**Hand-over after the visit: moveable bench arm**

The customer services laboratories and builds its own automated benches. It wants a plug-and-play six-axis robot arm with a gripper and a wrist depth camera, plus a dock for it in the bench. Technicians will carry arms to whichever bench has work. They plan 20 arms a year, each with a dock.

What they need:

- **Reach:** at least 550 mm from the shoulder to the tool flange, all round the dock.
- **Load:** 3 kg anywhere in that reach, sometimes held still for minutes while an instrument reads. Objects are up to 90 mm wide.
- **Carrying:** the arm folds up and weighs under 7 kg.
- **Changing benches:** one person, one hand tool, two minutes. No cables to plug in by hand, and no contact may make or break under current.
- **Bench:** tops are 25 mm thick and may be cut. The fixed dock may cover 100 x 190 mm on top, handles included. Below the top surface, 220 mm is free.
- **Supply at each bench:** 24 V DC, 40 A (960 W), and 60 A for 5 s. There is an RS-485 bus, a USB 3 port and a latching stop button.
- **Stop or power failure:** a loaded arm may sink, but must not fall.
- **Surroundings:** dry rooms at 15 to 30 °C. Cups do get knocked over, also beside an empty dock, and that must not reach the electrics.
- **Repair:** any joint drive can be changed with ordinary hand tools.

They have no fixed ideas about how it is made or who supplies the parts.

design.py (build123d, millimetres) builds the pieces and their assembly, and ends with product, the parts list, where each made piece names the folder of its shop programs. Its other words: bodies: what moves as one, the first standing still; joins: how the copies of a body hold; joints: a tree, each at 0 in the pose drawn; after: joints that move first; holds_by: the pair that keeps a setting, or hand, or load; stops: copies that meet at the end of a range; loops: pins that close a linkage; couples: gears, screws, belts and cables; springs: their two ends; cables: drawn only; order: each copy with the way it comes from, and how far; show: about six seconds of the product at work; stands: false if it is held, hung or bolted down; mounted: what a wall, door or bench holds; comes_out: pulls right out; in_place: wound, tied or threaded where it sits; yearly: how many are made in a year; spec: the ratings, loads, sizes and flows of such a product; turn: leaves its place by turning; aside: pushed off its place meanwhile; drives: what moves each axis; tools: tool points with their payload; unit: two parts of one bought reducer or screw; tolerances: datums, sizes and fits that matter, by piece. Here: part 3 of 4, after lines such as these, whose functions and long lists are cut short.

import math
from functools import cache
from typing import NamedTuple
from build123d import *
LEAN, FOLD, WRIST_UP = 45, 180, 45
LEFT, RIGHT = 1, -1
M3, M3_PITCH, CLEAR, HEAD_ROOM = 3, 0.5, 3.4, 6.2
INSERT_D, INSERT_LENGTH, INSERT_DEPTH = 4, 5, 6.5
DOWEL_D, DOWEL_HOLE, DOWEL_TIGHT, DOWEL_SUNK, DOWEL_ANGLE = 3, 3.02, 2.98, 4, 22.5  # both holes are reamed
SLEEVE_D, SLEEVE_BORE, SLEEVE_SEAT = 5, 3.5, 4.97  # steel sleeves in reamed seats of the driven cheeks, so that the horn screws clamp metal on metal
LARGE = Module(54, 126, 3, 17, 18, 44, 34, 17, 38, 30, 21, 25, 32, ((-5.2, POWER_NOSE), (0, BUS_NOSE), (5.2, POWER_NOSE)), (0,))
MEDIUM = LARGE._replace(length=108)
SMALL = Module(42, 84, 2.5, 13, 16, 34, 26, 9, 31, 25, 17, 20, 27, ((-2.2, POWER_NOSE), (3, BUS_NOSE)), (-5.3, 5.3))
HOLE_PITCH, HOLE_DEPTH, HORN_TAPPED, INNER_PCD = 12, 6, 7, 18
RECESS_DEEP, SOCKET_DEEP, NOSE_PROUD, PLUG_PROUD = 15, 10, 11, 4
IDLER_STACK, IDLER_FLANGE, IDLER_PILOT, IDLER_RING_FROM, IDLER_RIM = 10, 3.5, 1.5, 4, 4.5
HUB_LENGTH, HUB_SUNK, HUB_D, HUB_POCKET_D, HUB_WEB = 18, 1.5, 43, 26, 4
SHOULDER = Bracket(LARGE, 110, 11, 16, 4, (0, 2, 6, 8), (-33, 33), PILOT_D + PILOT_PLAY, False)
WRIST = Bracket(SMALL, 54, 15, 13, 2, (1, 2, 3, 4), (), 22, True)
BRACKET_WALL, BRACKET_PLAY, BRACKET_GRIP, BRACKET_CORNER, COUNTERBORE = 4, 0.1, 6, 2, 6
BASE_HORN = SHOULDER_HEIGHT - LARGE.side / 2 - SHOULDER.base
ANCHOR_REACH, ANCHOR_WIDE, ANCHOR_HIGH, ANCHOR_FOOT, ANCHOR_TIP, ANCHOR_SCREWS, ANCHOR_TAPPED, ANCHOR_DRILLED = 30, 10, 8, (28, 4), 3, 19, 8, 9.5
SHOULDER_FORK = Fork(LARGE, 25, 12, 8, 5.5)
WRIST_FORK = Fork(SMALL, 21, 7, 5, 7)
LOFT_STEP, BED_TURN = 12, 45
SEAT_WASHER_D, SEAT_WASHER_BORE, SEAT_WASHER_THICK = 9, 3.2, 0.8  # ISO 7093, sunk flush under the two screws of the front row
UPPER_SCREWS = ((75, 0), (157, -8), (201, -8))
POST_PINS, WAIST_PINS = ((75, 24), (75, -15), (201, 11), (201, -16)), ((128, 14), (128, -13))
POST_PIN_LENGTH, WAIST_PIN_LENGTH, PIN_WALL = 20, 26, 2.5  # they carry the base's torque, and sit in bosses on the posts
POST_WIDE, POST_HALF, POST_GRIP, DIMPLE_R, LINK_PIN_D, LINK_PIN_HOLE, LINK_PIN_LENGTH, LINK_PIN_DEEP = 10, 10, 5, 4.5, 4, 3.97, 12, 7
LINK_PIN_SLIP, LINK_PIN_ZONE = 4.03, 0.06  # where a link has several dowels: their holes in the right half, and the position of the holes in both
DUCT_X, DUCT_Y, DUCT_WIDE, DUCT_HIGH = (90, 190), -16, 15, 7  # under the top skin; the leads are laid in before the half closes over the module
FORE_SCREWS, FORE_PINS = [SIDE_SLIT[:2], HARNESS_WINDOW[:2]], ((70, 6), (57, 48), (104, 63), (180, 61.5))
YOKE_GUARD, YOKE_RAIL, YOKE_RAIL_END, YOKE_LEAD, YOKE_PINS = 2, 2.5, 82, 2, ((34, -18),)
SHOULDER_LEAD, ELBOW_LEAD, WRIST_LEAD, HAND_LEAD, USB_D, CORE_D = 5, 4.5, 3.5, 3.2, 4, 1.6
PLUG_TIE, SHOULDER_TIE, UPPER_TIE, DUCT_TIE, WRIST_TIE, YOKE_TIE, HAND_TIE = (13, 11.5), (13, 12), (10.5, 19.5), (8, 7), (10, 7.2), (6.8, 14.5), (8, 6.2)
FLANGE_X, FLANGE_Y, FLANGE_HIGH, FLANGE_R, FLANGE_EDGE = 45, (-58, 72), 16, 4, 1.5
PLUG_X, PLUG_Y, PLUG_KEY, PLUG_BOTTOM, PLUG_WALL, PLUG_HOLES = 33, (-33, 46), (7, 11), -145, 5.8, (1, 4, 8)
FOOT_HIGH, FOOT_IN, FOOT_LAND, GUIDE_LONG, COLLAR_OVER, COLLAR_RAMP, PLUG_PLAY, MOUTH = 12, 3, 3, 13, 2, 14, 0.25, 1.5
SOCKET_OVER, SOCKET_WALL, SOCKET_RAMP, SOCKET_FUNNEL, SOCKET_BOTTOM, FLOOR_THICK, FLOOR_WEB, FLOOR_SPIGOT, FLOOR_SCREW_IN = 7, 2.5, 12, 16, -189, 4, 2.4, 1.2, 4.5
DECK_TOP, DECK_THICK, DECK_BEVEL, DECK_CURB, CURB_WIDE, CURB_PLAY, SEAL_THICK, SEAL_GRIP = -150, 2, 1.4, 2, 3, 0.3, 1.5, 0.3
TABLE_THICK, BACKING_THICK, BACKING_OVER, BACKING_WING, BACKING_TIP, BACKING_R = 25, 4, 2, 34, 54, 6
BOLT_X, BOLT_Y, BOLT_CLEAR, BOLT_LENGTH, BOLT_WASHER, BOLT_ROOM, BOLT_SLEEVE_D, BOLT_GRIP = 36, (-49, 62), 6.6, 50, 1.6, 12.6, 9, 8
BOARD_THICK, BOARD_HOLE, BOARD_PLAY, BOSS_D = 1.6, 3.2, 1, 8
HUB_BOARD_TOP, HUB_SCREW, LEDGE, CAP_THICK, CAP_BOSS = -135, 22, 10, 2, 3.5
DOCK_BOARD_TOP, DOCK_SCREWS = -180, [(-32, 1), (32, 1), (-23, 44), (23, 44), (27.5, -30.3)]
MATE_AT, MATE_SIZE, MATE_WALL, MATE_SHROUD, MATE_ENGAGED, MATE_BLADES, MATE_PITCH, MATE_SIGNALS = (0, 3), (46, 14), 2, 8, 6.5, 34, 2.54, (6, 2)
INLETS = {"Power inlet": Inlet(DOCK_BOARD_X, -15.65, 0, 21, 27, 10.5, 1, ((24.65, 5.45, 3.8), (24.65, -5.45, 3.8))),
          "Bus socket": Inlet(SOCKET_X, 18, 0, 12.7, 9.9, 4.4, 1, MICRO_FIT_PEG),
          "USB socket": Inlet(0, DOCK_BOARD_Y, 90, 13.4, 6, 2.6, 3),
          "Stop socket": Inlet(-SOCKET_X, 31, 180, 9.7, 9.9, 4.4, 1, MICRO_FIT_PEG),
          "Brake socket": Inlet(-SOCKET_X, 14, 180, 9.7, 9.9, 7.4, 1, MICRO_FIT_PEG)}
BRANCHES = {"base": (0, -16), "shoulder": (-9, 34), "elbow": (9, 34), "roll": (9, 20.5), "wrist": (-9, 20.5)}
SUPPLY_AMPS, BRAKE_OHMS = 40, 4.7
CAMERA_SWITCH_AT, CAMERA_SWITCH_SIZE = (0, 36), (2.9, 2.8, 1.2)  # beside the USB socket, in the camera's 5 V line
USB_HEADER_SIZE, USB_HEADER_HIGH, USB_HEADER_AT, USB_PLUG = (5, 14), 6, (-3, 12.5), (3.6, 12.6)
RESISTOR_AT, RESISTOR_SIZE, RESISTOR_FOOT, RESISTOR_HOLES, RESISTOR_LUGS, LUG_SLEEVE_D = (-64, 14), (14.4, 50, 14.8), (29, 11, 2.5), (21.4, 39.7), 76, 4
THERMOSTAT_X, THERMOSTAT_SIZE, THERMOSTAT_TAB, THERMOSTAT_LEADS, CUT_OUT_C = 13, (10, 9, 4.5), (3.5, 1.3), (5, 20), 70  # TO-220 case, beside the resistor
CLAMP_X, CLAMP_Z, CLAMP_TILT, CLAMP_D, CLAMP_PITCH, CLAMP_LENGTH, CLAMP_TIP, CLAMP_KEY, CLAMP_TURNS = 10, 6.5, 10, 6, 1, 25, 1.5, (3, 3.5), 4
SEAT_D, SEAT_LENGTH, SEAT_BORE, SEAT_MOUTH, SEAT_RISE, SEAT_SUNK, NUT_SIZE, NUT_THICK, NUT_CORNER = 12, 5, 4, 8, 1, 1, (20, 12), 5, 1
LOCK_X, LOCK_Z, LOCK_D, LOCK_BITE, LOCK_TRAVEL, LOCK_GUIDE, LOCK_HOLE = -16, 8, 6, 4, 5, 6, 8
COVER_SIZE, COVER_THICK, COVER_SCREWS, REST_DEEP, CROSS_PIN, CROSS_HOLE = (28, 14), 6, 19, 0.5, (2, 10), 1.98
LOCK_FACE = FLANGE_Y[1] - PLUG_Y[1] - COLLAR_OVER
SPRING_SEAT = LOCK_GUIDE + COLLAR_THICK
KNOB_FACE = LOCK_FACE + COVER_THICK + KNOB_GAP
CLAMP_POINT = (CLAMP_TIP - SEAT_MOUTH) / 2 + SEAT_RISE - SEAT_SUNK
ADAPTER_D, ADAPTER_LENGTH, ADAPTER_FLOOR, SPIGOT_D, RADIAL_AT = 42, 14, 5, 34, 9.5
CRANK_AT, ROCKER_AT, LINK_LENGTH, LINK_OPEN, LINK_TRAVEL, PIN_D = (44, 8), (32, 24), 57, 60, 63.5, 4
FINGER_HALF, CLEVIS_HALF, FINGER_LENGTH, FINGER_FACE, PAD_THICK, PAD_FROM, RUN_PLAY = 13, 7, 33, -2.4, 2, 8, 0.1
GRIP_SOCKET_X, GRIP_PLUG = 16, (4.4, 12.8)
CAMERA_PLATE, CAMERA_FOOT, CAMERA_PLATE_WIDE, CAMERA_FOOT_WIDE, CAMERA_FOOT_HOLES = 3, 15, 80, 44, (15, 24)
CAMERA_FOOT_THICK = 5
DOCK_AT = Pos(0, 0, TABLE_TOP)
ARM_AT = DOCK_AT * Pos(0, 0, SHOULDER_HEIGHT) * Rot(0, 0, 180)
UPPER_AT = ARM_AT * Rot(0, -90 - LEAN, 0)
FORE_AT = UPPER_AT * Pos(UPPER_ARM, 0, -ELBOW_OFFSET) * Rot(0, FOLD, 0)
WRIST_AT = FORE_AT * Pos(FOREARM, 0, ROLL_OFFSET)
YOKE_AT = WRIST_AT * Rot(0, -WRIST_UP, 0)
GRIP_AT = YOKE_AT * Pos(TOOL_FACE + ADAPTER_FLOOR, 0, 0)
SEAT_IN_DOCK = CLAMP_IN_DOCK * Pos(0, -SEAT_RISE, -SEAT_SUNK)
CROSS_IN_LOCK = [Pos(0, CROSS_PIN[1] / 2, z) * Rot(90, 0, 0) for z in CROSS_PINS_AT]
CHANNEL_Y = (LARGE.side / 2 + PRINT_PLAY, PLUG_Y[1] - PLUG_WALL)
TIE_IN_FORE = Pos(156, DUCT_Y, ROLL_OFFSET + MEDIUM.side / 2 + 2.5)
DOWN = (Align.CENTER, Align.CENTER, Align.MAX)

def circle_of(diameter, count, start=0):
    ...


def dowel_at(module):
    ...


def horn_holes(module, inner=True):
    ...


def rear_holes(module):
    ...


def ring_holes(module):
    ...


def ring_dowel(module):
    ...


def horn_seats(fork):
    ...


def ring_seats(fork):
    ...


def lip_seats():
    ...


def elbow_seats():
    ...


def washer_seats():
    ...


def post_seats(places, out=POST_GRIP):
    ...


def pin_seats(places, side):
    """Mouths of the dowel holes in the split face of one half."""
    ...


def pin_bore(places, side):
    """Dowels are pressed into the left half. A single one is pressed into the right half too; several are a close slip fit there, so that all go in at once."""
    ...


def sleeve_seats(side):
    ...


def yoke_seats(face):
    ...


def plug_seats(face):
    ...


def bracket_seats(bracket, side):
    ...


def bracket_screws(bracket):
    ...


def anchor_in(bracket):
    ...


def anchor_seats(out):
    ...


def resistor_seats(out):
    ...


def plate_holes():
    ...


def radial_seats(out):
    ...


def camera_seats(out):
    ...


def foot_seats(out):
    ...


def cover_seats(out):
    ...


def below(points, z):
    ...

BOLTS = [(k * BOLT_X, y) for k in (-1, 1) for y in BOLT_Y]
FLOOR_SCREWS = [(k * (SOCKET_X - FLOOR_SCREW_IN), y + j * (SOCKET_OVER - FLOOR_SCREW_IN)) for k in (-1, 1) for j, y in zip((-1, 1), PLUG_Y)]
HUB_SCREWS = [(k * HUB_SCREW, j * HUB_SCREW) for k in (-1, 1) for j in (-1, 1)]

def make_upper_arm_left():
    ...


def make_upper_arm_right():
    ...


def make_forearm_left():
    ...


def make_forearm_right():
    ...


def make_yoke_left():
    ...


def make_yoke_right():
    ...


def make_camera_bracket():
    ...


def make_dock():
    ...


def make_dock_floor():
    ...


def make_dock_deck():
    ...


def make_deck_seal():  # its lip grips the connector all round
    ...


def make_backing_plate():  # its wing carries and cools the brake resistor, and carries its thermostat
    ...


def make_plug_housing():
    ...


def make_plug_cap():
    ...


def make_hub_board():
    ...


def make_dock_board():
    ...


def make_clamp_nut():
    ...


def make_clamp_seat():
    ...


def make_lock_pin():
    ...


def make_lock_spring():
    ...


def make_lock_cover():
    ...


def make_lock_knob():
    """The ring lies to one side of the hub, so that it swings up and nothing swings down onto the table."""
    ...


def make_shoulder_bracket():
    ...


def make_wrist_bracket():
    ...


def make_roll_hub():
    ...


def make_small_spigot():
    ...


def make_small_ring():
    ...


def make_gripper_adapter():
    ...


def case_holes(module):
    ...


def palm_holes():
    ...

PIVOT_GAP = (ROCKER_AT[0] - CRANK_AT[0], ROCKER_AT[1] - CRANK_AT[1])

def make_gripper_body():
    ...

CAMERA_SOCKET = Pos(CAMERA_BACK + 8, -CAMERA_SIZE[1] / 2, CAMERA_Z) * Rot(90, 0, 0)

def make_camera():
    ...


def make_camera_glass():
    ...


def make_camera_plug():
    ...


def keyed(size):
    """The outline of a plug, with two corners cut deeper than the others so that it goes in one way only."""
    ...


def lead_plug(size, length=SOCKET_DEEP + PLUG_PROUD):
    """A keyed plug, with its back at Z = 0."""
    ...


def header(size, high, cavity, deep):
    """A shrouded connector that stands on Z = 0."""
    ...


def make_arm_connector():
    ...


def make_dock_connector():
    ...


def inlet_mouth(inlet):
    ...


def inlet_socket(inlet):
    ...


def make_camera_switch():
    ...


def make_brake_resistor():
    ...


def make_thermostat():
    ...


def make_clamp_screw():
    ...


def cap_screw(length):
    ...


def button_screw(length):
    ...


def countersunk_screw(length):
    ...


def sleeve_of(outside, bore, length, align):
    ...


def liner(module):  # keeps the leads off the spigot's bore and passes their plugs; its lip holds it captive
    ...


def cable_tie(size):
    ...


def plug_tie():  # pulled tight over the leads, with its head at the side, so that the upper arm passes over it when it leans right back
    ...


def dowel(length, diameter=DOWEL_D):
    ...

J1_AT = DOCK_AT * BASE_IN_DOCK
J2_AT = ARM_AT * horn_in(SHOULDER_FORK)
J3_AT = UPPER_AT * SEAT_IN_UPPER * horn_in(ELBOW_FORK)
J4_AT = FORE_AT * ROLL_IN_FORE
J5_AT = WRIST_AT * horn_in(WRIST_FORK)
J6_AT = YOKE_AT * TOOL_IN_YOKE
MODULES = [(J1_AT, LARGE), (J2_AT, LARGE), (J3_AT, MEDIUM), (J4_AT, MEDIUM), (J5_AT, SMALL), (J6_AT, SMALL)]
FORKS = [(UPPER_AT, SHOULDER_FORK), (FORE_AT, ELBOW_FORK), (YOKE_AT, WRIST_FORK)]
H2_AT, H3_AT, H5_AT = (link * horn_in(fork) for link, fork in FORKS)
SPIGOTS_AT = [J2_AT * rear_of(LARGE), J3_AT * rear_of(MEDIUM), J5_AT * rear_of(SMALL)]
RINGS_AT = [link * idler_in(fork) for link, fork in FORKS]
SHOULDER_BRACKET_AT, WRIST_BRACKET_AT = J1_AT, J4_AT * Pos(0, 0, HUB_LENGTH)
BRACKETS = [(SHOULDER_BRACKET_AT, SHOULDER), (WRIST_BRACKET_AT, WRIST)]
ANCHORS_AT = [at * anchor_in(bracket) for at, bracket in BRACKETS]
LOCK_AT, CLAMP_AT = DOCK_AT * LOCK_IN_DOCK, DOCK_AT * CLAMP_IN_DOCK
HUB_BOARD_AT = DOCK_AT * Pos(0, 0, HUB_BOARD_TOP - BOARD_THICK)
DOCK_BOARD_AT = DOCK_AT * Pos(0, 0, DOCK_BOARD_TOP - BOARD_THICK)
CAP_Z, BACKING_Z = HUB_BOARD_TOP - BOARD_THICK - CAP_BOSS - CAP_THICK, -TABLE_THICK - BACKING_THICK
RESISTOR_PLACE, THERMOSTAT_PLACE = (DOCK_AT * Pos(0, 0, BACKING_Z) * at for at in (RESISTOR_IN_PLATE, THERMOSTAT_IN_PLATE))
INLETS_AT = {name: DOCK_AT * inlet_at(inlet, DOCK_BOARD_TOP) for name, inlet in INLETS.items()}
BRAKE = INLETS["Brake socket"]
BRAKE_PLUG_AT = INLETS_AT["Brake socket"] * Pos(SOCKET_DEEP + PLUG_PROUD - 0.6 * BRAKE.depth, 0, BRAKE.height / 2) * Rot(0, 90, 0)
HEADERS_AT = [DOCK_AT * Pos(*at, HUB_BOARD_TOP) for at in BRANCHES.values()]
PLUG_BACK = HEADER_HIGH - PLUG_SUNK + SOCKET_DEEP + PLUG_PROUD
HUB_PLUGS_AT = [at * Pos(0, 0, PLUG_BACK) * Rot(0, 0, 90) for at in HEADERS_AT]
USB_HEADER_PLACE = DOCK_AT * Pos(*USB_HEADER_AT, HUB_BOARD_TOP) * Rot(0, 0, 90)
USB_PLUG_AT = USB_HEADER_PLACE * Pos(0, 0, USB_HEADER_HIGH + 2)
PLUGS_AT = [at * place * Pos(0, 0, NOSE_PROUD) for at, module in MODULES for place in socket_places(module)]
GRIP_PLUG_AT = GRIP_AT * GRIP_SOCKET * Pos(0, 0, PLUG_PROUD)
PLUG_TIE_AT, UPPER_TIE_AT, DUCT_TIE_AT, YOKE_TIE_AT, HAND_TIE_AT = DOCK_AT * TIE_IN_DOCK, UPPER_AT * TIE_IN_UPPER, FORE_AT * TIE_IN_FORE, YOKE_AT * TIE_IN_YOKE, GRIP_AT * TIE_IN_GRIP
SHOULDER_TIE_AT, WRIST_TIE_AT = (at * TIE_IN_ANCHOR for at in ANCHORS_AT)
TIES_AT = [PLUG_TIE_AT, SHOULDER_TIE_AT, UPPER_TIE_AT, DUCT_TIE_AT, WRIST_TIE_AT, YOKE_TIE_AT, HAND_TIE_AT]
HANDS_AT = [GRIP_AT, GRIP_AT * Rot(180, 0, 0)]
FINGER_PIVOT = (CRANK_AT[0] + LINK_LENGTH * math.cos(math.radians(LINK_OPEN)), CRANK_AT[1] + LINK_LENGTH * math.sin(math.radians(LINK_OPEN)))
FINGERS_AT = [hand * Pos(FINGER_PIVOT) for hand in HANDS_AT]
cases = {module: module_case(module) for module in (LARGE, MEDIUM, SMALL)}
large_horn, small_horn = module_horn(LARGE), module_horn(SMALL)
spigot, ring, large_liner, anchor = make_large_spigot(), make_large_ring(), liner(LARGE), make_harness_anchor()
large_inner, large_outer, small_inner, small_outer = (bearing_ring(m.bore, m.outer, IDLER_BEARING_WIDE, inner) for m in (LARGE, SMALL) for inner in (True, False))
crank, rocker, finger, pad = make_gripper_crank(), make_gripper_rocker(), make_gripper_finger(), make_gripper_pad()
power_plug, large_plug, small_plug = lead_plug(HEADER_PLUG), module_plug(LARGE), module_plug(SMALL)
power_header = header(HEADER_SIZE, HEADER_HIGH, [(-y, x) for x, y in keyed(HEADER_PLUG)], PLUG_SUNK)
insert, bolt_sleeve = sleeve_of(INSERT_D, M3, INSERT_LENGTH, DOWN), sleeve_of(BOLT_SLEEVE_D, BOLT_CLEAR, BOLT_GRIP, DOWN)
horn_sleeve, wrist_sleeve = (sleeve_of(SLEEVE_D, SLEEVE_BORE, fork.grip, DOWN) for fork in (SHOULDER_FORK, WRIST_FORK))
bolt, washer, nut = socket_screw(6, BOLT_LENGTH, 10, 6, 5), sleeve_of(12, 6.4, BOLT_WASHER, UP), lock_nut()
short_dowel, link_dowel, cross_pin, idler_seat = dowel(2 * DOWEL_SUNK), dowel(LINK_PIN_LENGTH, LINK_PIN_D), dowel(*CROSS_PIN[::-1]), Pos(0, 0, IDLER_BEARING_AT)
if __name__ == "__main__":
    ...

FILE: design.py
    post_dowel, waist_dowel = (dowel(length, LINK_PIN_D) for length in (POST_PIN_LENGTH, WAIST_PIN_LENGTH))
    seat_washer = sleeve_of(SEAT_WASHER_D, SEAT_WASHER_BORE, SEAT_WASHER_THICK, DOWN)
    assembly = Compound(children=[
        DOCK_AT * make_dock(),  # Dock-1
        DOCK_AT * make_dock_floor(),  # Dock floor-1
        DOCK_AT * Pos(0, 0, DECK_TOP - DECK_THICK) * make_dock_deck(),  # Dock deck-1
        DOCK_AT * Pos(*MATE_AT, DECK_TOP + DECK_CURB) * make_deck_seal(),  # Deck seal-1
        DOCK_AT * Pos(0, 0, BACKING_Z) * make_backing_plate(),  # Backing plate-1
        *[DOCK_AT * s * bolt_sleeve for s in below(BOLTS, 0)],  # Bolt sleeve
        *[DOCK_AT * s * washer for s in [Pos(x, y, BOLT_GRIP) for x, y in BOLTS] + below(BOLTS, BACKING_Z)],  # Bolt washer
        *[DOCK_AT * Pos(x, y, BOLT_GRIP + BOLT_WASHER) * bolt for x, y in BOLTS],  # Table bolt
        *[DOCK_AT * s * nut for s in below(BOLTS, BACKING_Z - BOLT_WASHER)],  # Table nut
        RESISTOR_PLACE * make_brake_resistor(),  # Brake resistor-1
        *[RESISTOR_PLACE * s * button_screw(6) for s in resistor_seats(RESISTOR_FOOT[2])],  # Resistor screw
        THERMOSTAT_PLACE * make_thermostat(),  # Thermostat-1
        THERMOSTAT_PLACE * Pos(0, 0, THERMOSTAT_TAB[1]) * button_screw(5),  # Thermostat screw-1
        BRAKE_PLUG_AT * lead_plug(inlet_mouth(BRAKE)),  # Brake plug-1
        DOCK_BOARD_AT * make_dock_board(),  # Dock board-1
        DOCK_AT * Pos(*MATE_AT, DOCK_BOARD_TOP) * make_dock_connector(),  # Dock connector-1
        DOCK_AT * Pos(*CAMERA_SWITCH_AT, DOCK_BOARD_TOP) * make_camera_switch(),  # Camera switch-1
        INLETS_AT["Power inlet"] * inlet_socket(INLETS["Power inlet"]),  # Power inlet-1
        INLETS_AT["Bus socket"] * inlet_socket(INLETS["Bus socket"]),  # Bus socket-1
        INLETS_AT["USB socket"] * inlet_socket(INLETS["USB socket"]),  # USB socket-1
        INLETS_AT["Stop socket"] * inlet_socket(INLETS["Stop socket"]),  # Stop socket-1
        INLETS_AT["Brake socket"] * inlet_socket(INLETS["Brake socket"]),  # Brake socket-1
        *[DOCK_AT * s * insert for s in below(FLOOR_SCREWS, SOCKET_BOTTOM) + cover_seats(0)],  # Insert
        *[DOCK_BOARD_AT * Pos(at) * insert for at in DOCK_SCREWS],  # Insert
        *[DOCK_AT * s * insert for s in below(HUB_SCREWS, HUB_BOARD_TOP)],  # Insert
        *[UPPER_AT * s * insert for s in post_seats(UPPER_SCREWS, 0)],  # Insert
        *[FORE_AT * s * insert for s in post_seats(FORE_SCREWS, 0)],  # Insert
        *[DOCK_BOARD_AT * Pos(*at, BOARD_THICK) * button_screw(6) for at in DOCK_SCREWS],  # Board screw
        *[DOCK_AT * s * countersunk_screw(10) for s in below(FLOOR_SCREWS, SOCKET_BOTTOM - FLOOR_THICK)],  # Floor screw
        CLAMP_AT * Pos(0, 0, MOUTH) * make_clamp_nut(),  # Clamp nut-1
        CLAMP_AT * Pos(0, 0, CLAMP_POINT) * make_clamp_screw(),  # Clamp screw-1
        DOCK_AT * SEAT_IN_DOCK * make_clamp_seat(),  # Clamp seat-1
        LOCK_AT * make_lock_pin(),  # Lock pin-1
        *[LOCK_AT * at * cross_pin for at in CROSS_IN_LOCK],  # Cross pin
        LOCK_AT * Pos(0, 0, SPRING_SEAT) * make_lock_spring(),  # Lock spring-1
        LOCK_AT * Pos(0, 0, LOCK_FACE) * make_lock_cover(),  # Lock cover-1
        LOCK_AT * Pos(0, 0, KNOB_FACE) * make_lock_knob(),  # Lock knob-1
        *[DOCK_AT * s * button_screw(12) for s in cover_seats(COVER_THICK)],  # Cover screw
        DOCK_AT * make_plug_housing(),  # Plug housing-1
        DOCK_AT * Pos(0, 0, CAP_Z) * make_plug_cap(),  # Plug cap-1
        HUB_BOARD_AT * make_hub_board(),  # Hub board-1

        HUB_BOARD_AT * Pos(MATE_AT) * Rot(180, 0, 0) * make_arm_connector(),  # Arm connector-1
        *[at * power_header for at in HEADERS_AT],  # Power header
        USB_HEADER_PLACE * header(USB_HEADER_SIZE, USB_HEADER_HIGH, keyed(USB_PLUG), USB_HEADER_HIGH - 1),  # USB header-1
        USB_PLUG_AT * lead_plug(USB_PLUG, USB_HEADER_HIGH + 1),  # USB lead plug-1
        *[DOCK_AT * s * button_screw(12) for s in below(HUB_SCREWS, CAP_Z)],  # Cap screw
        *[DOCK_AT * s * button_screw(8) for s in plug_seats(0) + plug_seats(180)],  # Base module screw
        *[at * cases[LARGE] for at in (J1_AT, J2_AT)],  # Large module case
        *[at * large_horn for at in (J1_AT, H2_AT)],  # Large module horn
        *[at * cases[MEDIUM] for at in (J3_AT, J4_AT)],  # Medium module case
        *[at * large_horn for at in (H3_AT, J4_AT)],  # Medium module horn
        *[at * cases[SMALL] for at in (J5_AT, J6_AT)],  # Small module case
        *[at * small_horn for at in (H5_AT, J6_AT)],  # Small module horn
        *[at * power_plug for at in HUB_PLUGS_AT],  # Power plug
        *[at * large_plug for at in PLUGS_AT[:4]],  # Module plug
        *[at * small_plug for at in PLUGS_AT[4:]],  # Wrist plug
        GRIP_PLUG_AT * lead_plug(GRIP_PLUG),  # Bus plug-1
        J4_AT * make_roll_hub(),  # Roll hub-1
        J4_AT * Pos(*dowel_at(LARGE), -DOWEL_SUNK) * dowel(HUB_LENGTH + 2 * DOWEL_SUNK),  # Hub dowel-1
        *[WRIST_BRACKET_AT * Pos(x, y, BRACKET_GRIP) * cap_screw(30) for x, y in bracket_screws(WRIST)],  # Hub screw
        *[SHOULDER_BRACKET_AT * Pos(x, y, BRACKET_GRIP) * cap_screw(12) for x, y in bracket_screws(SHOULDER)],  # Base horn screw
        SHOULDER_BRACKET_AT * make_shoulder_bracket(),  # Shoulder bracket-1
        WRIST_BRACKET_AT * make_wrist_bracket(),  # Wrist bracket-1
        *[at * s * button_screw(8) for at, bracket in BRACKETS for side in (1, -1) for s in bracket_seats(bracket, side)],  # Bracket screw
        *[at * anchor for at in ANCHORS_AT],  # Harness anchor
        *[at * s * button_screw(10) for at in ANCHORS_AT for s in anchor_seats(ANCHOR_FOOT[1])],  # Anchor screw
        *[at * spigot for at in SPIGOTS_AT[:2]],  # Large idler spigot
        SPIGOTS_AT[2] * make_small_spigot(),  # Small idler spigot-1
        *[at * large_liner for at in SPIGOTS_AT[:2]],  # Large cable liner
        SPIGOTS_AT[2] * liner(SMALL),  # Small cable liner-1
        *[at * Pos(x, y, IDLER_FLANGE) * countersunk_screw(8) for at, (_, fork) in zip(SPIGOTS_AT, FORKS) for x, y in rear_holes(fork.module)],  # Spigot screw
        *[at * idler_seat * large_inner for at in SPIGOTS_AT[:2]],  # Large idler bearing inner
        *[at * idler_seat * large_outer for at in RINGS_AT[:2]],  # Large idler bearing outer
        SPIGOTS_AT[2] * idler_seat * small_inner,  # Small idler bearing inner-1
        RINGS_AT[2] * idler_seat * small_outer,  # Small idler bearing outer-1
        *[at * ring for at in RINGS_AT[:2]],  # Large idler ring
        RINGS_AT[2] * make_small_ring(),  # Small idler ring-1
        *[link * s * cap_screw(10) for link, fork in FORKS[:2] for s in ring_seats(fork)],  # Ring screw
        *[YOKE_AT * s * cap_screw(12) for s in ring_seats(WRIST_FORK)],  # Wrist ring screw
        *[at * Pos(*ring_dowel(fork.module), IDLER_STACK - DOWEL_SUNK) * short_dowel for at, (_, fork) in zip(RINGS_AT, FORKS)],  # Ring dowel
        *[at * Pos(*dowel_at(m), -DOWEL_SUNK) * short_dowel for at, m in ((H2_AT, LARGE), (H3_AT, MEDIUM), (H5_AT, SMALL), (J6_AT, SMALL), (J1_AT, LARGE))],  # Horn dowel
        *[link * s * horn_sleeve for link, fork in FORKS[:2] for s in horn_seats(fork)],  # Horn sleeve
        *[YOKE_AT * s * wrist_sleeve for s in horn_seats(WRIST_FORK)],  # Wrist horn sleeve
        *[link * s * cap_screw(14) for link, fork in FORKS[:2] for s in horn_seats(fork)],  # Horn screw
        *[YOKE_AT * s * cap_screw(10) for s in horn_seats(WRIST_FORK)],  # Wrist horn screw
        UPPER_AT * Rot(0, -BED_TURN, 0) * make_upper_arm_left(),  # Upper arm left-1
        UPPER_AT * Rot(0, -BED_TURN, 0) * make_upper_arm_right(),  # Upper arm right-1
        *[UPPER_AT * s * post_dowel for s in post_seats(POST_PINS, -POST_PIN_LENGTH / 2)],  # Post dowel
        *[UPPER_AT * s * waist_dowel for s in post_seats(WAIST_PINS, -WAIST_PIN_LENGTH / 2)],  # Waist dowel
        *[link * s * link_dowel for link, places in ((FORE_AT, FORE_PINS), (YOKE_AT, YOKE_PINS)) for s in post_seats(places, -LINK_PIN_LENGTH / 2)],  # Link dowel
        *[link * s * cap_screw(10) for link, places in ((UPPER_AT, UPPER_SCREWS), (FORE_AT, FORE_SCREWS)) for s in post_seats(places)],  # Post screw
        *[UPPER_AT * s * button_screw(8) for s in lip_seats()],  # Lip screw
        *[UPPER_AT * s * seat_washer for s in washer_seats()],  # Seat washer
        *[UPPER_AT * s * cap_screw(12) for s in elbow_seats()],  # Seat screw
        FORE_AT * make_forearm_left(),  # Forearm left-1
        FORE_AT * make_forearm_right(),  # Forearm right-1
        *[FORE_AT * s * button_screw(8) for s in sleeve_seats(LEFT) + sleeve_seats(RIGHT)],  # Sleeve screw
        YOKE_AT * make_yoke_left(),  # Yoke left-1
        YOKE_AT * make_yoke_right(),  # Yoke right-1
        *[YOKE_AT * s * button_screw(8) for s in yoke_seats(0) + yoke_seats(180)],  # Yoke screw
        J6_AT * make_gripper_adapter(),  # Gripper adapter-1
        *[J6_AT * Pos(x, y, ADAPTER_FLOOR) * countersunk_screw(10) for x, y in horn_holes(SMALL)],  # Adapter screw
        *[J6_AT * s * button_screw(8) for s in radial_seats(ADAPTER_D / 2)],  # Gripper screw
        GRIP_AT * make_gripper_body(),  # Gripper body-1
        *[hand * Pos(CRANK_AT) * Rot(0, 0, LINK_OPEN) * crank for hand in HANDS_AT],  # Gripper crank
        *[hand * Pos(ROCKER_AT) * Rot(0, 0, LINK_OPEN) * rocker for hand in HANDS_AT],  # Gripper rocker
        *[at * finger for at in FINGERS_AT],  # Gripper finger
        *[at * pad for at in FINGERS_AT],  # Gripper pad
        GRIP_AT * make_camera_bracket(),  # Camera bracket-1
        GRIP_AT * make_camera(),  # Camera-1
        GRIP_AT * make_camera_glass(),  # Camera glass-1
        GRIP_AT * CAMERA_SOCKET * make_camera_plug(),  # Camera plug-1
        *[GRIP_AT * s * button_screw(6) for s in camera_seats(CAMERA_PLATE)],  # Camera screw
        *[GRIP_AT * s * button_screw(10) for s in foot_seats(CAMERA_FOOT_THICK)],  # Camera foot screw
        PLUG_TIE_AT * plug_tie(),  # Plug tie-1
        SHOULDER_TIE_AT * cable_tie(SHOULDER_TIE),  # Shoulder tie-1
        UPPER_TIE_AT * cable_tie(UPPER_TIE),  # Harness tie-1
        DUCT_TIE_AT * cable_tie(DUCT_TIE),  # Duct tie-1
        WRIST_TIE_AT * cable_tie(WRIST_TIE),  # Wrist tie-1
        YOKE_TIE_AT * cable_tie(YOKE_TIE),  # Yoke tie-1
        HAND_TIE_AT * cable_tie(HAND_TIE),  # Hand tie-1
    ])


# The product

def point(frame, *at):
    return [round(v, 4) for v in (frame * Pos(*at)).position]


def way(frame, *along):
    return [round(v, 6) for v in ((frame * Pos(*along)).position - frame.position).normalized()]


def copies(name, first, last=None):
    return [f"{name}-{k}" for k in range(first, (last or first) + 1)]


def ones(*names):
    return [f"{name}-1" for name in names]


def made(name, material, finish, **more):
    return {name: {"folder": name.lower().replace(" ", "_"), "material": material, "finish": finish, **more}}


def bought(name, what, finish=None, **more):
    return {name: {"bought": what, **({"finish": finish} if finish else {}), **more}}


def tapped(seats, depth):
    return [{"male": False, "d": M3, "pitch": M3_PITCH, "from": point(s, 0, 0, 0), "to": point(s, 0, 0, -depth)} for s in seats]


def servo(name, what, module, grams):
    horn = round(grams / 12)
    return {**bought(f"{name} module case", what, "#35363a paint", material="aluminium", grams=grams - horn, threads=tapped(case_holes(module), HOLE_DEPTH)),
            **bought(f"{name} module horn", what, BLACK, material="aluminium", grams=horn, threads=tapped([Pos(at) for at in horn_holes(module)], HORN_TAPPED))}


def bearing(name, what, grams):
    return {**bought(f"{name} inner", what, "steel", material="bearing steel", grams=0.35 * grams), **bought(f"{name} outer", what, "steel", material="bearing steel", grams=0.65 * grams)}


def ring_threads(module):
    return tapped([Pos(x, y, IDLER_STACK) for x, y in ring_holes(module)], IDLER_STACK - IDLER_RING_FROM)


def pin_pattern(places, side, lying=Pos()):
    """The dowel holes of one half are placed from its split face and from the two of them that lie furthest apart."""
    holes = [point(lying * s, 0, 0, -LINK_PIN_DEEP / 2) for s in pin_seats(places, side)]
    face = point(lying, places[0][0] + (LINK_PIN_D + POST_WIDE) / 4, 0, places[0][1])
    ends = max(((a, b) for a in holes for b in holes), key=lambda pair: math.dist(*pair))
    return {"datums": [face, *ends], "features": [{"at": at, "d": pin_bore(places, side), "size": "H7", "position": LINK_PIN_ZONE} for at in holes]}


def put(names, frame, *along, travel=40):
    return {"put": [names] if isinstance(names, str) else names, "from": way(frame, *along), "travel": travel}


def start(*names):
    return {"put": list(names)}


def group(name, steps):
    return {"group": name, "steps": steps}


def module_steps(size, k, plugs):
    """A module as it is sold; its leads are plugged in while the bay in its rear face is open."""
    at = MODULES[("Large", "Medium", "Small").index(size) * 2 + k - 1][0]
    return [start(f"{size} module case-{k}", f"{size} module horn-{k}"), put(plugs, at, 0, 0, -1)]


def lined_spigot(size, k, n):
    return group(f"spigot {n + 1}", [start(f"{size} idler spigot-{k}"), put(f"{size} cable liner-{k}", SPIGOTS_AT[n], 0, 0, -1)])


def idler_steps(size, k, n, dowel_from):
    """Spigot and bearing are threaded over the leads."""
    at = SPIGOTS_AT[n]
    return [put(f"@spigot {n + 1}", at, 0, 0, 1), put(copies("Spigot screw", 4 * n + 1, 4 * n + 4), at, 0, 0, 1),
            put([f"{size} idler bearing inner-{k}", f"{size} idler bearing outer-{k}"], at, 0, 0, 1), put(f"Horn dowel-{n + 1}", dowel_from, 0, 0, 1)]


def washer_step(k, side):
    """A seat washer goes in from the split face while its half is open."""
    lift = way(UPPER_AT * washer_seats()[k - 1], 0, 0, 1)
    return {"put": [f"Seat washer-{k}"], "path": [[SEAT_WASHER_D * v for v in lift], [MEDIUM.side * v for v in way(UPPER_AT, 0, -side, 0)]]}


def right_half(name, size, k, n, screws, *first):
    """The idler ring goes onto its cheek on the bench, clocked by its dowel."""
    at = RINGS_AT[n]
    return [group(f"ring {n + 1}", [start(f"{size} idler ring-{k}"), put(f"Ring dowel-{n + 1}", at, 0, 0, 1)]),
            group(name.lower(), [start(f"{name}-1"), *first, put(f"@ring {n + 1}", at, 0, 0, -1, travel=80), put(screws, at, 0, 0, 1)])]


def cable(d, *stations):
    """Stations: body, frame, point and direction."""
    return {"d": d, "finish": "black rubber", "through": [[body, point(frame, *at), way(frame, *along)] for body, frame, at, along in stations]}


def out_of(body, plug, far=0):
    return (body, plug, (0, 0, far), (0, 0, 1))


def into(body, plug, far=0):
    return (body, plug, (0, 0, far), (0, 0, -1))


def via(body, frame, *rows):
    """Rows of x, y, z and a direction."""
    return [(body, frame, row[:3], row[3:]) for row in rows]


def bundle(lay, side, *stations):
    """Stations for leads that lie together. The lay places each one across and out; side is the way out at the start, and is carried along without twist to the next tie."""
    runs, side, last = {name: [] for name in lay}, Vector(way(stations[0][1], *side)), None
    for body, frame, at, along in stations:
        ahead = Vector(way(frame, *along))
        last = last or ahead
        side = Vector(way(frame, 0, 0, 1)) if frame in TIES_AT else (side - (last + ahead) * (side.dot(ahead) / (1 + last.dot(ahead)))).normalized()
        for name, (across, out) in lay.items():
            runs[name].append((body, Pos((frame * Pos(*at)).position + ahead.cross(side) * across + side * out), (0, 0, 0), tuple(ahead)))
        last = ahead
    return runs


def tied(body, tie, height, sense=1):
    return (body, tie, (0, 0, height), (sense, 0, 0))


WHITE, BLACK, ANODISED, ALUMINIUM = "#f4f1ee plastic", "#1c1c1e paint", "black anodised", "aluminium 6061-T6"
GRIPPER = "ROBOTIS RH-P12-RN gripper 24 V with servo motor and reducer"
CAMERA = "Intel RealSense D435 depth camera, USB 5 V 0.7 A"
SCREWS = {  # those on the arm carry a dry nylon locking patch, because liquid threadlocker cracks the prints
    "ISO7380 M3x5": ["Thermostat screw"],
    "ISO7380 M3x6": ["Board screw", "Camera screw", "Resistor screw"],
    "ISO7380 M3x8": ["Base module screw", "Lip screw", "Sleeve screw", "Yoke screw", "Bracket screw", "Gripper screw"],
    "ISO7380 M3x10": ["Camera foot screw", "Anchor screw"],
    "ISO7380 M3x12": ["Cap screw", "Cover screw"],
    "ISO4762 M3x10": ["Ring screw", "Wrist horn screw", "Post screw"],
    "ISO4762 M3x12": ["Wrist ring screw", "Base horn screw", "Seat screw"],
    "ISO4762 M3x14": ["Horn screw"],
    "ISO4762 M3x30": ["Hub screw"],
    "ISO10642 M3x8": ["Spigot screw"],
    "ISO10642 M3x10": ["Adapter screw", "Floor screw"],
    f"ISO4762 M6x{BOLT_LENGTH}": ["Table bolt"],
}
BRIGHT_SCREWS = ("Sleeve screw", "Camera screw", "Cover screw", "Gripper screw", "Table bolt")
TIES = {"Plug tie": "Plug housing-1", "Shoulder tie": "Harness anchor-1", "Harness tie": "Upper arm right-1", "Duct tie": "Forearm right-1", "Wrist tie": "Harness anchor-2",
        "Yoke tie": "Yoke right-1", "Hand tie": "Camera bracket-1"}
SIDES = (("left", 1), ("right", 2))
LOCK_COPIES = ones("Lock pin", "Lock knob") + copies("Cross pin", 1, 2)
UPPER_DOWELS = copies("Post dowel", 1, len(POST_PINS)) + copies("Waist dowel", 1, len(WAIST_PINS))
CURRENT_LIMIT = {"Large": 1.6, "Medium": 1.6, "Small": 2}  # as set in the drivers, times the continuous current
UNFOLDED = {"shoulder": LEAN, "elbow": 90, "wrist pitch": -WRIST_UP}

# Where the leads lie together: up the plug and over the table, along the upper arm, into the forearm, round the wrist, and to the hand
CHANNEL = sum(CHANNEL_Y) / 2
COIL = bundle(dict(enumerate(circle_of(2 * CORE_D + 0.2, 6))), (1, 0, 0),
              *via("plug", DOCK_AT, (0, 0, BASE_HORN - LARGE.length - NOSE_PROUD + RECESS_DEEP, 0, 0, -1), (7, -2, -96, 1, -0.5, -0.5), (15, -15, -102, -0.2, -1, -0.2),
                   (0, -24, -102, -1, 0, 0), (-17, -12, -102, -0.4, 1, 0), (-5, 13, -99, 1, -0.1, 0.1), (5, -9, -104, -0.4, -1, -0.7), (*BRANCHES["base"], HUB_BOARD_TOP + PLUG_BACK, 0, 0, -1)))
TRUNK = bundle({"shoulder": (3.9, -1.9), "camera": (-0.6, -2.3), "wrist": (-4.4, -2.5), "elbow": (1.3, 2.1), "roll": (-3.2, 1.7)}, (1, 0, 0),
               *via("plug", DOCK_AT, (-13, CHANNEL, -30, 0, 0, 1), (-13, CHANNEL, 5, 0, 0, 1), (-34, CHANNEL, 25.7, -1, 0, 0)), tied("plug", PLUG_TIE_AT, 7, -1),
               *via("plug", DOCK_AT, (-88, 46, 13, -1, 0.6, -0.2), (-123, 103, 7, 0, 1, -0.1), (-92, 153, 8, 1, 0.4, 0)),
               *via("shoulder", ARM_AT, (28, -144, -63, -1, 0.8, 0), (1, -103, -55, -0.2, 1, 0.8)), tied("shoulder", SHOULDER_TIE_AT, 7.5))
ARM_RUN = bundle({"camera": (1, -2.3), "wrist": (-2.8, -2.5), "elbow": (2.9, 2.1), "roll": (-1.6, 1.7)}, (0, -1, 0),
                 *via("upper arm", UPPER_AT, (14, -96, 13, 1, -0.2, 0.6), (52, -92, 46, 1, 0.5, 0.6), (91, -67, 29, 0.7, 0.6, -1)), tied("upper arm", UPPER_TIE_AT, 15),
                 *via("upper arm", UPPER_AT, (139, -41, -2, 0.9, 0.3, -0.1), (179, -20, -1, 1, 0, 0.1), (209, -37, 2, 0.8, -1, 0.1), (231, -67, 5, 0.9, -1, 0.1), (262, -86, -5, 0.8, -0.1, -1)))
ELBOW_RUN = bundle({"camera": (2.2, -1.2), "wrist": (-1.8, -1.8), "roll": (-0.6, 2.2)}, (0, -1, 0),
                   *via("forearm", FORE_AT, (-9, -86, 15, 0.5, 0.1, 1), (42, -76, 36, 1, 0.7, 0.2), (58, -52, 42, 0.4, 1, 0.3)))
DUCT_Z = TIE_IN_FORE.position.Z + USB_D / 2
WRIST_RUN = bundle({"camera": (2, 0), "wrist": (-2, 0)}, (0, 0, 1),
                   *via("forearm", FORE_AT, (100, DUCT_Y, DUCT_Z, 1, 0, 0), (163, DUCT_Y, DUCT_Z, 1, 0, 0), (198, -21, 71, 1, -0.7, 0.1), (193, -62, 74, -1, -0.6, -0.4), (157, -67, 58, -0.9, 0, -1)),
                   *via("wrist", WRIST_AT, (-106, -67, -5, 0.5, -0.1, -1), (-69, -62, -14, 1, 0.1, 0.5)), tied("wrist", WRIST_TIE_AT, 5.1))
HAND_RUN = bundle({"camera": (-1.8, 0), "gripper": (2, 0)}, (0, -1, 0),
                  *via("yoke", YOKE_AT, (89, -46, 20, 0.6, -1, -0.1), (110, -55, 26, 1, 0.4, 0.4)),
                  *via("hand", GRIP_AT, (-12, -28, 38, -0.2, 1, 0.2), (-13, 0, 42, 0.6, 1, 0.1), (14, 1, 41, 0.6, -1, -0.1)), tied("hand", HAND_TIE_AT, 4.1))

product = {
    "name": "Plug-and-play six-axis robot arm with dock",
    "yearly": 20,
    "pieces": {
        # The prints touch modules that run to 80 C, and so are ABS
        **{k: v for name in ("Dock", "Dock floor", "Dock deck", "Lock cover", "Lock knob", "Plug housing", "Plug cap",
                             "Upper arm left", "Upper arm right", "Forearm left", "Forearm right", "Yoke left", "Yoke right")
           for k, v in made(name, "ABS", WHITE).items()},
        **made("Harness anchor", "ABS", "black plastic"),
        **made("Camera bracket", "PETG", WHITE),
        **made("Deck seal", "rubber EPDM", "black rubber"),
        **{k: v for name in ("Roll hub", "Large idler spigot", "Small idler spigot", "Gripper adapter") for k, v in made(name, ALUMINIUM, ANODISED).items()},
        **{k: v for name, bracket in (("Shoulder bracket", SHOULDER), ("Wrist bracket", WRIST))
           for k, v in made(name, ALUMINIUM, ANODISED, threads=tapped([anchor_in(bracket) * s for s in anchor_seats(0)], ANCHOR_TAPPED)).items()},
        **made("Large idler ring", ALUMINIUM, ANODISED, threads=ring_threads(LARGE)),
        **made("Small idler ring", ALUMINIUM, ANODISED, threads=ring_threads(SMALL)),
        **made("Backing plate", "aluminium 5052-H32", "aluminium", threads=tapped(plate_holes(), BACKING_THICK)),
        **made("Clamp nut", "stainless steel 304", "stainless steel", threads=[{"male": False, "d": CLAMP_D, "pitch": CLAMP_PITCH, "from": [0, 0, NUT_THICK], "to": [0, 0, 0]}]),
        **made("Clamp seat", "stainless steel 303", "stainless steel"),
        **made("Lock pin", "stainless steel 303", "stainless steel"),
        **made("Lock spring", "stainless steel 304", "stainless steel"),
        **made("Dock board", "FR4", "green"),
        **made("Hub board", "FR4", "green"),
        **servo("Large", "Dynamixel PH54-200-S500-R servo actuator 24 V 200 W", LARGE, 855),
        **servo("Medium", "Dynamixel PH54-100-S500-R servo actuator 24 V 100 W", MEDIUM, 740),
        **servo("Small", "Dynamixel PH42-020-S300-R servo actuator 24 V 20 W", SMALL, 340),
        **bearing("Large idler bearing", "ball bearing 6705-2RS 25x32x4", 7),
        **bearing("Small idler bearing", "ball bearing 6704-2RS 20x27x4", 6),
        **bought("Gripper body", GRIPPER, "#2a2b2e paint", material="aluminium", grams=340, threads=tapped(palm_holes(), HOLE_DEPTH)),
        **bought("Gripper crank", GRIPPER, "#45464a paint", material="aluminium", grams=28),
        **bought("Gripper rocker", GRIPPER, "#45464a paint", material="aluminium", grams=22),
        **bought("Gripper finger", GRIPPER, "#35363a paint", material="aluminium", grams=28),
        **bought("Gripper pad", GRIPPER, "black rubber", material="rubber", grams=2),
        **bought("Camera", CAMERA, "#d5d6d8 paint", material="aluminium", grams=68, threads=tapped(camera_seats(0), M3 + 1)),
        **bought("Camera glass", CAMERA, "#101014 plastic", material="glass", grams=4),
        **bought("Camera plug", "USB 3 type C cable plug", "black plastic", grams=3),
        **bought("USB lead plug", "JST PHD 12-way keyed plug 3 A, for USB 3", "white plastic", grams=0.5),
        **bought("USB header", "JST PHD 12-way header 3 A", "white plastic", grams=0.5),
        **bought("Power plug", "Micro-Fit 3.0 6-way keyed plug, 24 V 17 A on doubled contacts, and RS-485", "black plastic", grams=1.5),
        **bought("Power header", "Micro-Fit 3.0 6-way header, 24 V 17 A on doubled contacts", "black plastic", grams=1.5),
        **bought("Module plug", "two Mini-Fit Jr 2-way plugs, 24 V 18 A together, and a JST EH 4-way plug for RS-485", "white plastic", grams=3),
        **bought("Wrist plug", "Mini-Fit Jr 2-way plug 24 V 9 A, and a JST EH 4-way plug for RS-485", "white plastic", grams=2),
        **bought("Bus plug", "Micro-Fit 3.0 4-way single-row keyed plug, 24 V 8.5 A and RS-485", "black plastic", grams=1),
        **bought("Dock connector", "floating blind-mate hybrid receptacle with a potted base, 1 mm of float, 2 power contacts 60 A and 12 signal contacts for 5 Gbit/s", "black plastic", grams=26),
        **bought("Arm connector", "blind-mate hybrid header with a flared mouth, 2 power contacts 60 A and 12 signal contacts for 5 Gbit/s, one of them 3 mm short", "black plastic", grams=10),
        **bought("Power inlet", "XT90PW keyed power inlet 24 V 45 A, 90 A peak", "yellow plastic", grams=9),
        **bought("Bus socket", "Micro-Fit 3.0 3-way side-entry latching header for RS-485", "black plastic", grams=0.9),
        **bought("Stop socket", "Micro-Fit 3.0 2-way side-entry latching header for the stop loop", "black plastic", grams=0.7),
        **bought("USB socket", "USB 3 Micro-B socket", "steel", grams=1),
        **bought("Camera switch", "USB power switch 5 V 1.5 A in a SOT-23 case, opens within 3 ms", "black plastic", grams=0.02),
        **bought("Brake socket", "Micro-Fit 3.0 4-way side-entry latching header 8.5 A", "black plastic", grams=1.2),
        **bought("Brake plug", "Micro-Fit 3.0 4-way keyed plug 8.5 A", "black plastic", grams=0.9),
        **bought("Brake resistor", f"aluminium-housed wirewound resistor {BRAKE_OHMS} ohm 50 W, lugs sleeved", "#c9a545 paint", material="aluminium", grams=32),
        **bought("Thermostat", f"KSD-01F bimetal thermostat, opens at {CUT_OUT_C} C, 1 A, leads sleeved", "black plastic", grams=2),
        **bought("Clamp screw", f"ISO 4027 hex socket set screw M{CLAMP_D}x{CLAMP_LENGTH} with a 90 degree cone point", "blackened steel", material="steel", grams=4,
                 threads=[{"male": True, "d": CLAMP_D, "pitch": CLAMP_PITCH, "from": [0, 0, (CLAMP_D - CLAMP_TIP) / 2], "to": [0, 0, CLAMP_LENGTH]}]),
        **bought("Large cable liner", "flanged nylon bush 20x21x10", "black plastic", material="PA6", grams=0.4),
        **bought("Small cable liner", "flanged nylon bush 16x17x10", "black plastic", material="PA6", grams=0.3),
        **{k: v for name in TIES for k, v in bought(name, "nylon cable tie 2.5x100, trimmed", "black plastic", material="PA6", grams=0.2).items()},
        **bought("Insert", f"INSERT M3x{INSERT_LENGTH}"),
        **bought("Bolt sleeve", f"knurled steel compression limiter {BOLT_CLEAR}x{BOLT_SLEEVE_D}x{BOLT_GRIP}", "zinc steel", material="steel", grams=1.8),
        **bought("Horn sleeve", f"knurled steel compression limiter {SLEEVE_BORE}x{SLEEVE_D}x{SHOULDER_FORK.grip}", "zinc steel", material="steel", grams=0.63),
        **bought("Wrist horn sleeve", f"knurled steel compression limiter {SLEEVE_BORE}x{SLEEVE_D}x{WRIST_FORK.grip}", "zinc steel", material="steel", grams=0.39),
        **bought("Table nut", "ISO7040 M6"),
        **bought("Bolt washer", "ISO7089 M6"),
        **bought("Seat washer", f"ISO 7093 large washer M3, {SEAT_WASHER_BORE}x{SEAT_WASHER_D}x{SEAT_WASHER_THICK}", "zinc steel", material="steel", grams=0.35),
        **bought("Post dowel", f"ISO2338 {LINK_PIN_D}x{POST_PIN_LENGTH}"),
        **bought("Waist dowel", f"ISO2338 {LINK_PIN_D}x{WAIST_PIN_LENGTH}"),
        **bought("Link dowel", f"ISO2338 {LINK_PIN_D}x{LINK_PIN_LENGTH}"),
        **bought("Hub dowel", "ISO2338 3x26"),
        **bought("Horn dowel", "ISO2338 3x8"),
        **bought("Ring dowel", "ISO2338 3x8"),
        **bought("Cross pin", f"ISO2338 {CROSS_PIN[0]}x{CROSS_PIN[1]}"),
        **{name: {"bought": what, "finish": "stainless steel" if name in BRIGHT_SCREWS else "blackened steel"} for what, names in SCREWS.items() for name in names},
    },
    "bodies": {
        "dock": ones("Dock"),
        "clamp": ones("Clamp screw"),
        "lock": LOCK_COPIES,
        "plug": ones("Plug housing", "Plug cap", "Clamp seat", "Hub board", "Arm connector", "USB header", "USB lead plug", "Large module case", "Module plug", "Plug tie")
        + copies("Power header", 1, 5) + copies("Power plug", 1, 5) + copies("Insert", 12, 15) + copies("Cap screw", 1, 4) + copies("Base module screw", 1, 12),
        "shoulder": ones("Large module horn", "Shoulder bracket", "Harness anchor", "Shoulder tie", "Large idler spigot", "Large cable liner", "Large idler bearing inner")
        + ["Horn dowel-5", "Large module case-2", "Module plug-2"] + copies("Base horn screw", 1, 12) + copies("Bracket screw", 1, 8) + copies("Anchor screw", 1, 2) + copies("Spigot screw", 1, 4),
        "upper arm": ones("Upper arm left", "Upper arm right", "Horn dowel", "Ring dowel", "Large idler bearing outer", "Large idler ring", "Medium module case", "Harness tie")
        + ["Large module horn-2", "Large idler spigot-2", "Large cable liner-2", "Large idler bearing inner-2", "Module plug-3"] + copies("Horn sleeve", 1, 11) + copies("Horn screw", 1, 11)
        + copies("Ring screw", 1, 6) + copies("Insert", 16, 18) + UPPER_DOWELS + copies("Post screw", 1, 3) + copies("Lip screw", 1, 8) + copies("Seat screw", 1, 6) + copies("Spigot screw", 5, 8)
        + copies("Seat washer", 1, 2),
        "forearm": ones("Forearm left", "Forearm right", "Medium module horn", "Duct tie")
        + ["Horn dowel-2", "Ring dowel-2", "Large idler bearing outer-2", "Large idler ring-2", "Medium module case-2", "Module plug-4"] + copies("Horn sleeve", 12, 23) + copies("Horn screw", 12, 23)
        + copies("Ring screw", 7, 12) + copies("Insert", 19, 20) + copies("Link dowel", 1, 4) + copies("Post screw", 4, 5) + copies("Sleeve screw", 1, 28),
        "wrist": ones("Wrist bracket", "Roll hub", "Hub dowel", "Wrist tie", "Small module case", "Small idler spigot", "Small cable liner", "Small idler bearing inner") + ["Medium module horn-2", "Harness anchor-2"]
        + copies("Hub screw", 1, 8) + copies("Bracket screw", 9, 16) + copies("Anchor screw", 3, 4) + copies("Spigot screw", 9, 12) + copies("Wrist plug", 1, 2),
        "yoke": ones("Yoke left", "Yoke right", "Small module horn", "Small idler bearing outer", "Small idler ring", "Yoke tie") + ["Horn dowel-3", "Ring dowel-3", "Link dowel-5", "Small module case-2"]
        + copies("Wrist horn sleeve", 1, 8) + copies("Wrist horn screw", 1, 8) + copies("Wrist ring screw", 1, 6) + copies("Yoke screw", 1, 16) + copies("Wrist plug", 3, 4),
        "hand": ones("Gripper adapter", "Gripper body", "Bus plug", "Camera bracket", "Camera", "Camera glass", "Camera plug", "Hand tie") + ["Small module horn-2", "Horn dowel-4"]
        + copies("Adapter screw", 1, 8) + copies("Gripper screw", 1, 4) + copies("Camera screw", 1, 2) + copies("Camera foot screw", 1, 2),
        **{f"{side} crank": [f"Gripper crank-{k}"] for side, k in SIDES},
        **{f"{side} rocker": [f"Gripper rocker-{k}"] for side, k in SIDES},
        **{f"{side} finger": [f"Gripper finger-{k}", f"Gripper pad-{k}"] for side, k in SIDES},
    },
    "joins": [
        *[[name, host, "press"] for host, names in (
            ("Dock-1", copies("Insert", 1, 6) + copies("Bolt sleeve", 1, 4)), ("Dock floor-1", copies("Insert", 7, 11)), ("Plug housing-1", copies("Insert", 12, 15)),
            ("Upper arm left-1", copies("Insert", 16, 18) + copies("Horn sleeve", 1, 11)), ("Forearm left-1", copies("Insert", 19, 20) + copies("Horn sleeve", 12, 23)),
            ("Yoke left-1", copies("Wrist horn sleeve", 1, 8)), *[(f"Power header-{k}", [f"Power plug-{k}"]) for k in range(1, 6)],
            ("USB header-1", ["USB lead plug-1"]), ("Camera-1", ["Camera plug-1"]), ("Gripper body-1", ["Bus plug-1"]), ("Brake socket-1", ["Brake plug-1"]),
            ("Large module case-1", ["Module plug-1"]), ("Large module case-2", ["Module plug-2"]), ("Medium module case-1", ["Module plug-3"]), ("Medium module case-2", ["Module plug-4"]),
            ("Small module case-1", copies("Wrist plug", 1, 2)), ("Small module case-2", copies("Wrist plug", 3, 4))) for name in names],

        *[[name, host, "press"] for host, names in (
            ("Large module horn-1", ["Horn dowel-5"]), ("Medium module horn-2", ["Hub dowel-1"]), ("Large module horn-2", ["Horn dowel-1"]), ("Medium module horn-1", ["Horn dowel-2"]),
            ("Small module horn-1", ["Horn dowel-3"]), ("Small module horn-2", ["Horn dowel-4"]), ("Lock pin-1", copies("Cross pin", 1, 2)), ("Lock knob-1", ["Cross pin-2"]),
            ("Large idler ring-1", ["Ring dowel-1"]), ("Large idler ring-2", ["Ring dowel-2"]), ("Small idler ring-1", ["Ring dowel-3"]),
            ("Upper arm left-1", UPPER_DOWELS), ("Forearm left-1", copies("Link dowel", 1, 4)),
            *[(f"Yoke {side}-1", ["Link dowel-5"]) for side, _ in SIDES]) for name in names],
        # Bearing rings are light press fits against a shoulder; screws run through an idler ring's tapped holes jack it off its bearing
        *[[f"{race}-{k}", f"{host}-{k}", "press"] for race, host, count in (
            ("Large idler bearing inner", "Large idler spigot", 2), ("Large idler bearing outer", "Large idler ring", 2),
            ("Small idler bearing inner", "Small idler spigot", 1), ("Small idler bearing outer", "Small idler ring", 1),
            ("Large cable liner", "Large idler spigot", 2), ("Small cable liner", "Small idler spigot", 1)) for k in range(1, count + 1)],
        ["Dock deck-1", "Dock-1", "glue"],  # solvent cement, watertight all round
        ["Deck seal-1", "Dock deck-1", "glue"],
        ["Clamp nut-1", "Dock-1", "glue"], ["Clamp seat-1", "Plug housing-1", "glue"],  # epoxy; the clamp presses both into their pockets
        *[[f"Seat washer-{k}", f"Upper arm {side}-1", "glue"] for side, k in SIDES],  # epoxy keeps them captive until their screws go in
        *[[f"{name}-1", host, "tie"] for name, host in TIES.items()],
        *[[name, "Dock board-1", "solder"] for name in ones("Dock connector", "Camera switch", *INLETS)],
        *[[name, "Hub board-1", "solder"] for name in ones("Arm connector", "USB header") + copies("Power header", 1, 5)],
    ],
    "joints": [
        {"name": "clamp", "type": "screw", "on": "dock", "moves": "clamp", "at": point(CLAMP_AT, 0, 0, MOUTH + NUT_THICK / 2), "axis": way(CLAMP_AT, 0, 0, 1), "pitch": CLAMP_PITCH,
         "range": [0, 360 * (MOUTH + NUT_THICK - CLAMP_POINT) / CLAMP_PITCH], "comes_out": True, "holds_by": ["Clamp screw-1", "Clamp seat-1"]},
        {"name": "lock", "type": "turn-slide", "on": "dock", "moves": "lock", "at": point(LOCK_AT, 0, 0, LOCK_GUIDE / 2), "axis": way(LOCK_AT, 0, 0, 1),
         "range": {"slide": [0, LOCK_TRAVEL], "turn": [0, 90]}, "after": {"lock.slide": LOCK_TRAVEL}},
        {"name": "undock", "type": "slide", "on": "dock", "moves": "plug", "at": point(DOCK_AT, 0, 0, 0), "axis": [0, 0, 1], "range": [0, FLANGE_HIGH - PLUG_BOTTOM],
         "comes_out": True, "after": {"clamp": 360 * CLAMP_TURNS, "lock.slide": LOCK_TRAVEL, "lock.turn": 90}, "holds_by": ["Clamp screw-1", "Clamp seat-1"]},
        {"name": "base", "type": "hinge", "on": "plug", "moves": "shoulder", "at": point(J1_AT, 0, 0, 0), "axis": way(J1_AT, 0, 0, 1), "range": [-180, 180]},
        {"name": "shoulder", "type": "hinge", "on": "shoulder", "moves": "upper arm", "at": point(UPPER_AT, 0, 0, 0), "axis": way(UPPER_AT, 0, 1, 0), "range": [LEAN - 100, LEAN + 100],
         "after": {"elbow": 90}},
        {"name": "elbow", "type": "hinge", "on": "upper arm", "moves": "forearm", "at": point(FORE_AT, 0, 0, 0), "axis": way(FORE_AT, 0, -1, 0), "range": [FOLD - 180, FOLD + 45]},
        {"name": "forearm roll", "type": "hinge", "on": "forearm", "moves": "wrist", "at": point(J4_AT, 0, 0, 0), "axis": way(J4_AT, 0, 0, 1), "range": [-180, 180], "after": UNFOLDED},
        {"name": "wrist pitch", "type": "hinge", "on": "wrist", "moves": "yoke", "at": point(YOKE_AT, 0, 0, 0), "axis": way(YOKE_AT, 0, -1, 0), "range": [-90 - WRIST_UP, 90 - WRIST_UP],
         "after": {"shoulder": LEAN, "elbow": 90}},
        {"name": "tool roll", "type": "hinge", "on": "yoke", "moves": "hand", "at": point(J6_AT, 0, 0, 0), "axis": way(J6_AT, 0, 0, 1), "range": [-180, 180]},
        *[joint for (side, k), hand in zip(SIDES, HANDS_AT) for joint in (
            {"name": "grip" if k == 1 else "right crank", "type": "hinge", "on": "hand", "moves": f"{side} crank", "at": point(hand, *CRANK_AT, 0), "axis": way(hand, 0, 0, -1), "range": [0, LINK_TRAVEL]},
            {"name": f"{side} rocker", "type": "hinge", "on": "hand", "moves": f"{side} rocker", "at": point(hand, *ROCKER_AT, 0), "axis": way(hand, 0, 0, -1)},
            {"name": f"{side} finger", "type": "hinge", "on": f"{side} crank", "moves": f"{side} finger", "at": point(hand, *FINGER_PIVOT, 0), "axis": way(hand, 0, 0, 1)})],
    ],
    "loops": [{"between": [f"{side} rocker", f"{side} finger"], "at": point(at, *PIVOT_GAP, 0), "axis": way(at, 0, 0, 1)} for (side, _), at in zip(SIDES, FINGERS_AT)],
    "couples": [{"follows": "right crank", "drive": "grip", "ratio": 1, "between": ["Gripper crank-2", "Gripper crank-1"], "unit": True}],
    "stops": [{"joint": "lock.slide", "at": 0, "between": ["Lock pin-1", "Dock-1"]}, {"joint": "lock.slide", "at": LOCK_TRAVEL, "between": ["Lock pin-1", "Lock cover-1"]},
              {"joint": "clamp", "at": 0, "between": ["Clamp screw-1", "Clamp seat-1"]}, {"joint": "undock", "at": 0, "between": ["Plug housing-1", "Dock-1"]}],
    "springs": [{"copy": "Lock spring-1", "from": ["lock", point(LOCK_AT, 0, 0, SPRING_SEAT)], "to": ["dock", point(LOCK_AT, 0, 0, LOCK_FACE)]}],
    # The modules have no holding brakes, and keep their maker's temperature limit of 80 C. Each driver's current limit gives the peak: 15 A on the large modules,
    #   8.8 A on the medium ones, and twice the continuous current on the small ones.
    "drives": [
        *[{"joint": joint, "by": [f"{size} module case-{k}", f"{size} module horn-{k}"], "rated": torque, "peak": round(CURRENT_LIMIT[size] * torque, 1), "speed": speed, "brake": False} for joint, size, k, torque, speed in (
            ("base", "Large", 1, 44.7, 174), ("shoulder", "Large", 2, 44.7, 174), ("elbow", "Medium", 1, 25.3, 175),
            ("forearm roll", "Medium", 2, 25.3, 175), ("wrist pitch", "Small", 1, 5.1, 175), ("tool roll", "Small", 2, 5.1, 175))],
        {"joint": "grip", "by": ["Gripper body-1", "Gripper crank-1"], "rated": 4, "peak": 170 * LINK_LENGTH / 1000, "speed": 75, "brake": False},  # one motor drives both cranks; the torque is each one's
    ],
    "tools": [{"on": "Gripper body-1", "at": point(GRIP_AT, FINGER_PIVOT[0] + FINGER_LENGTH / 2, 0, 0), "payload_kg": 3}],
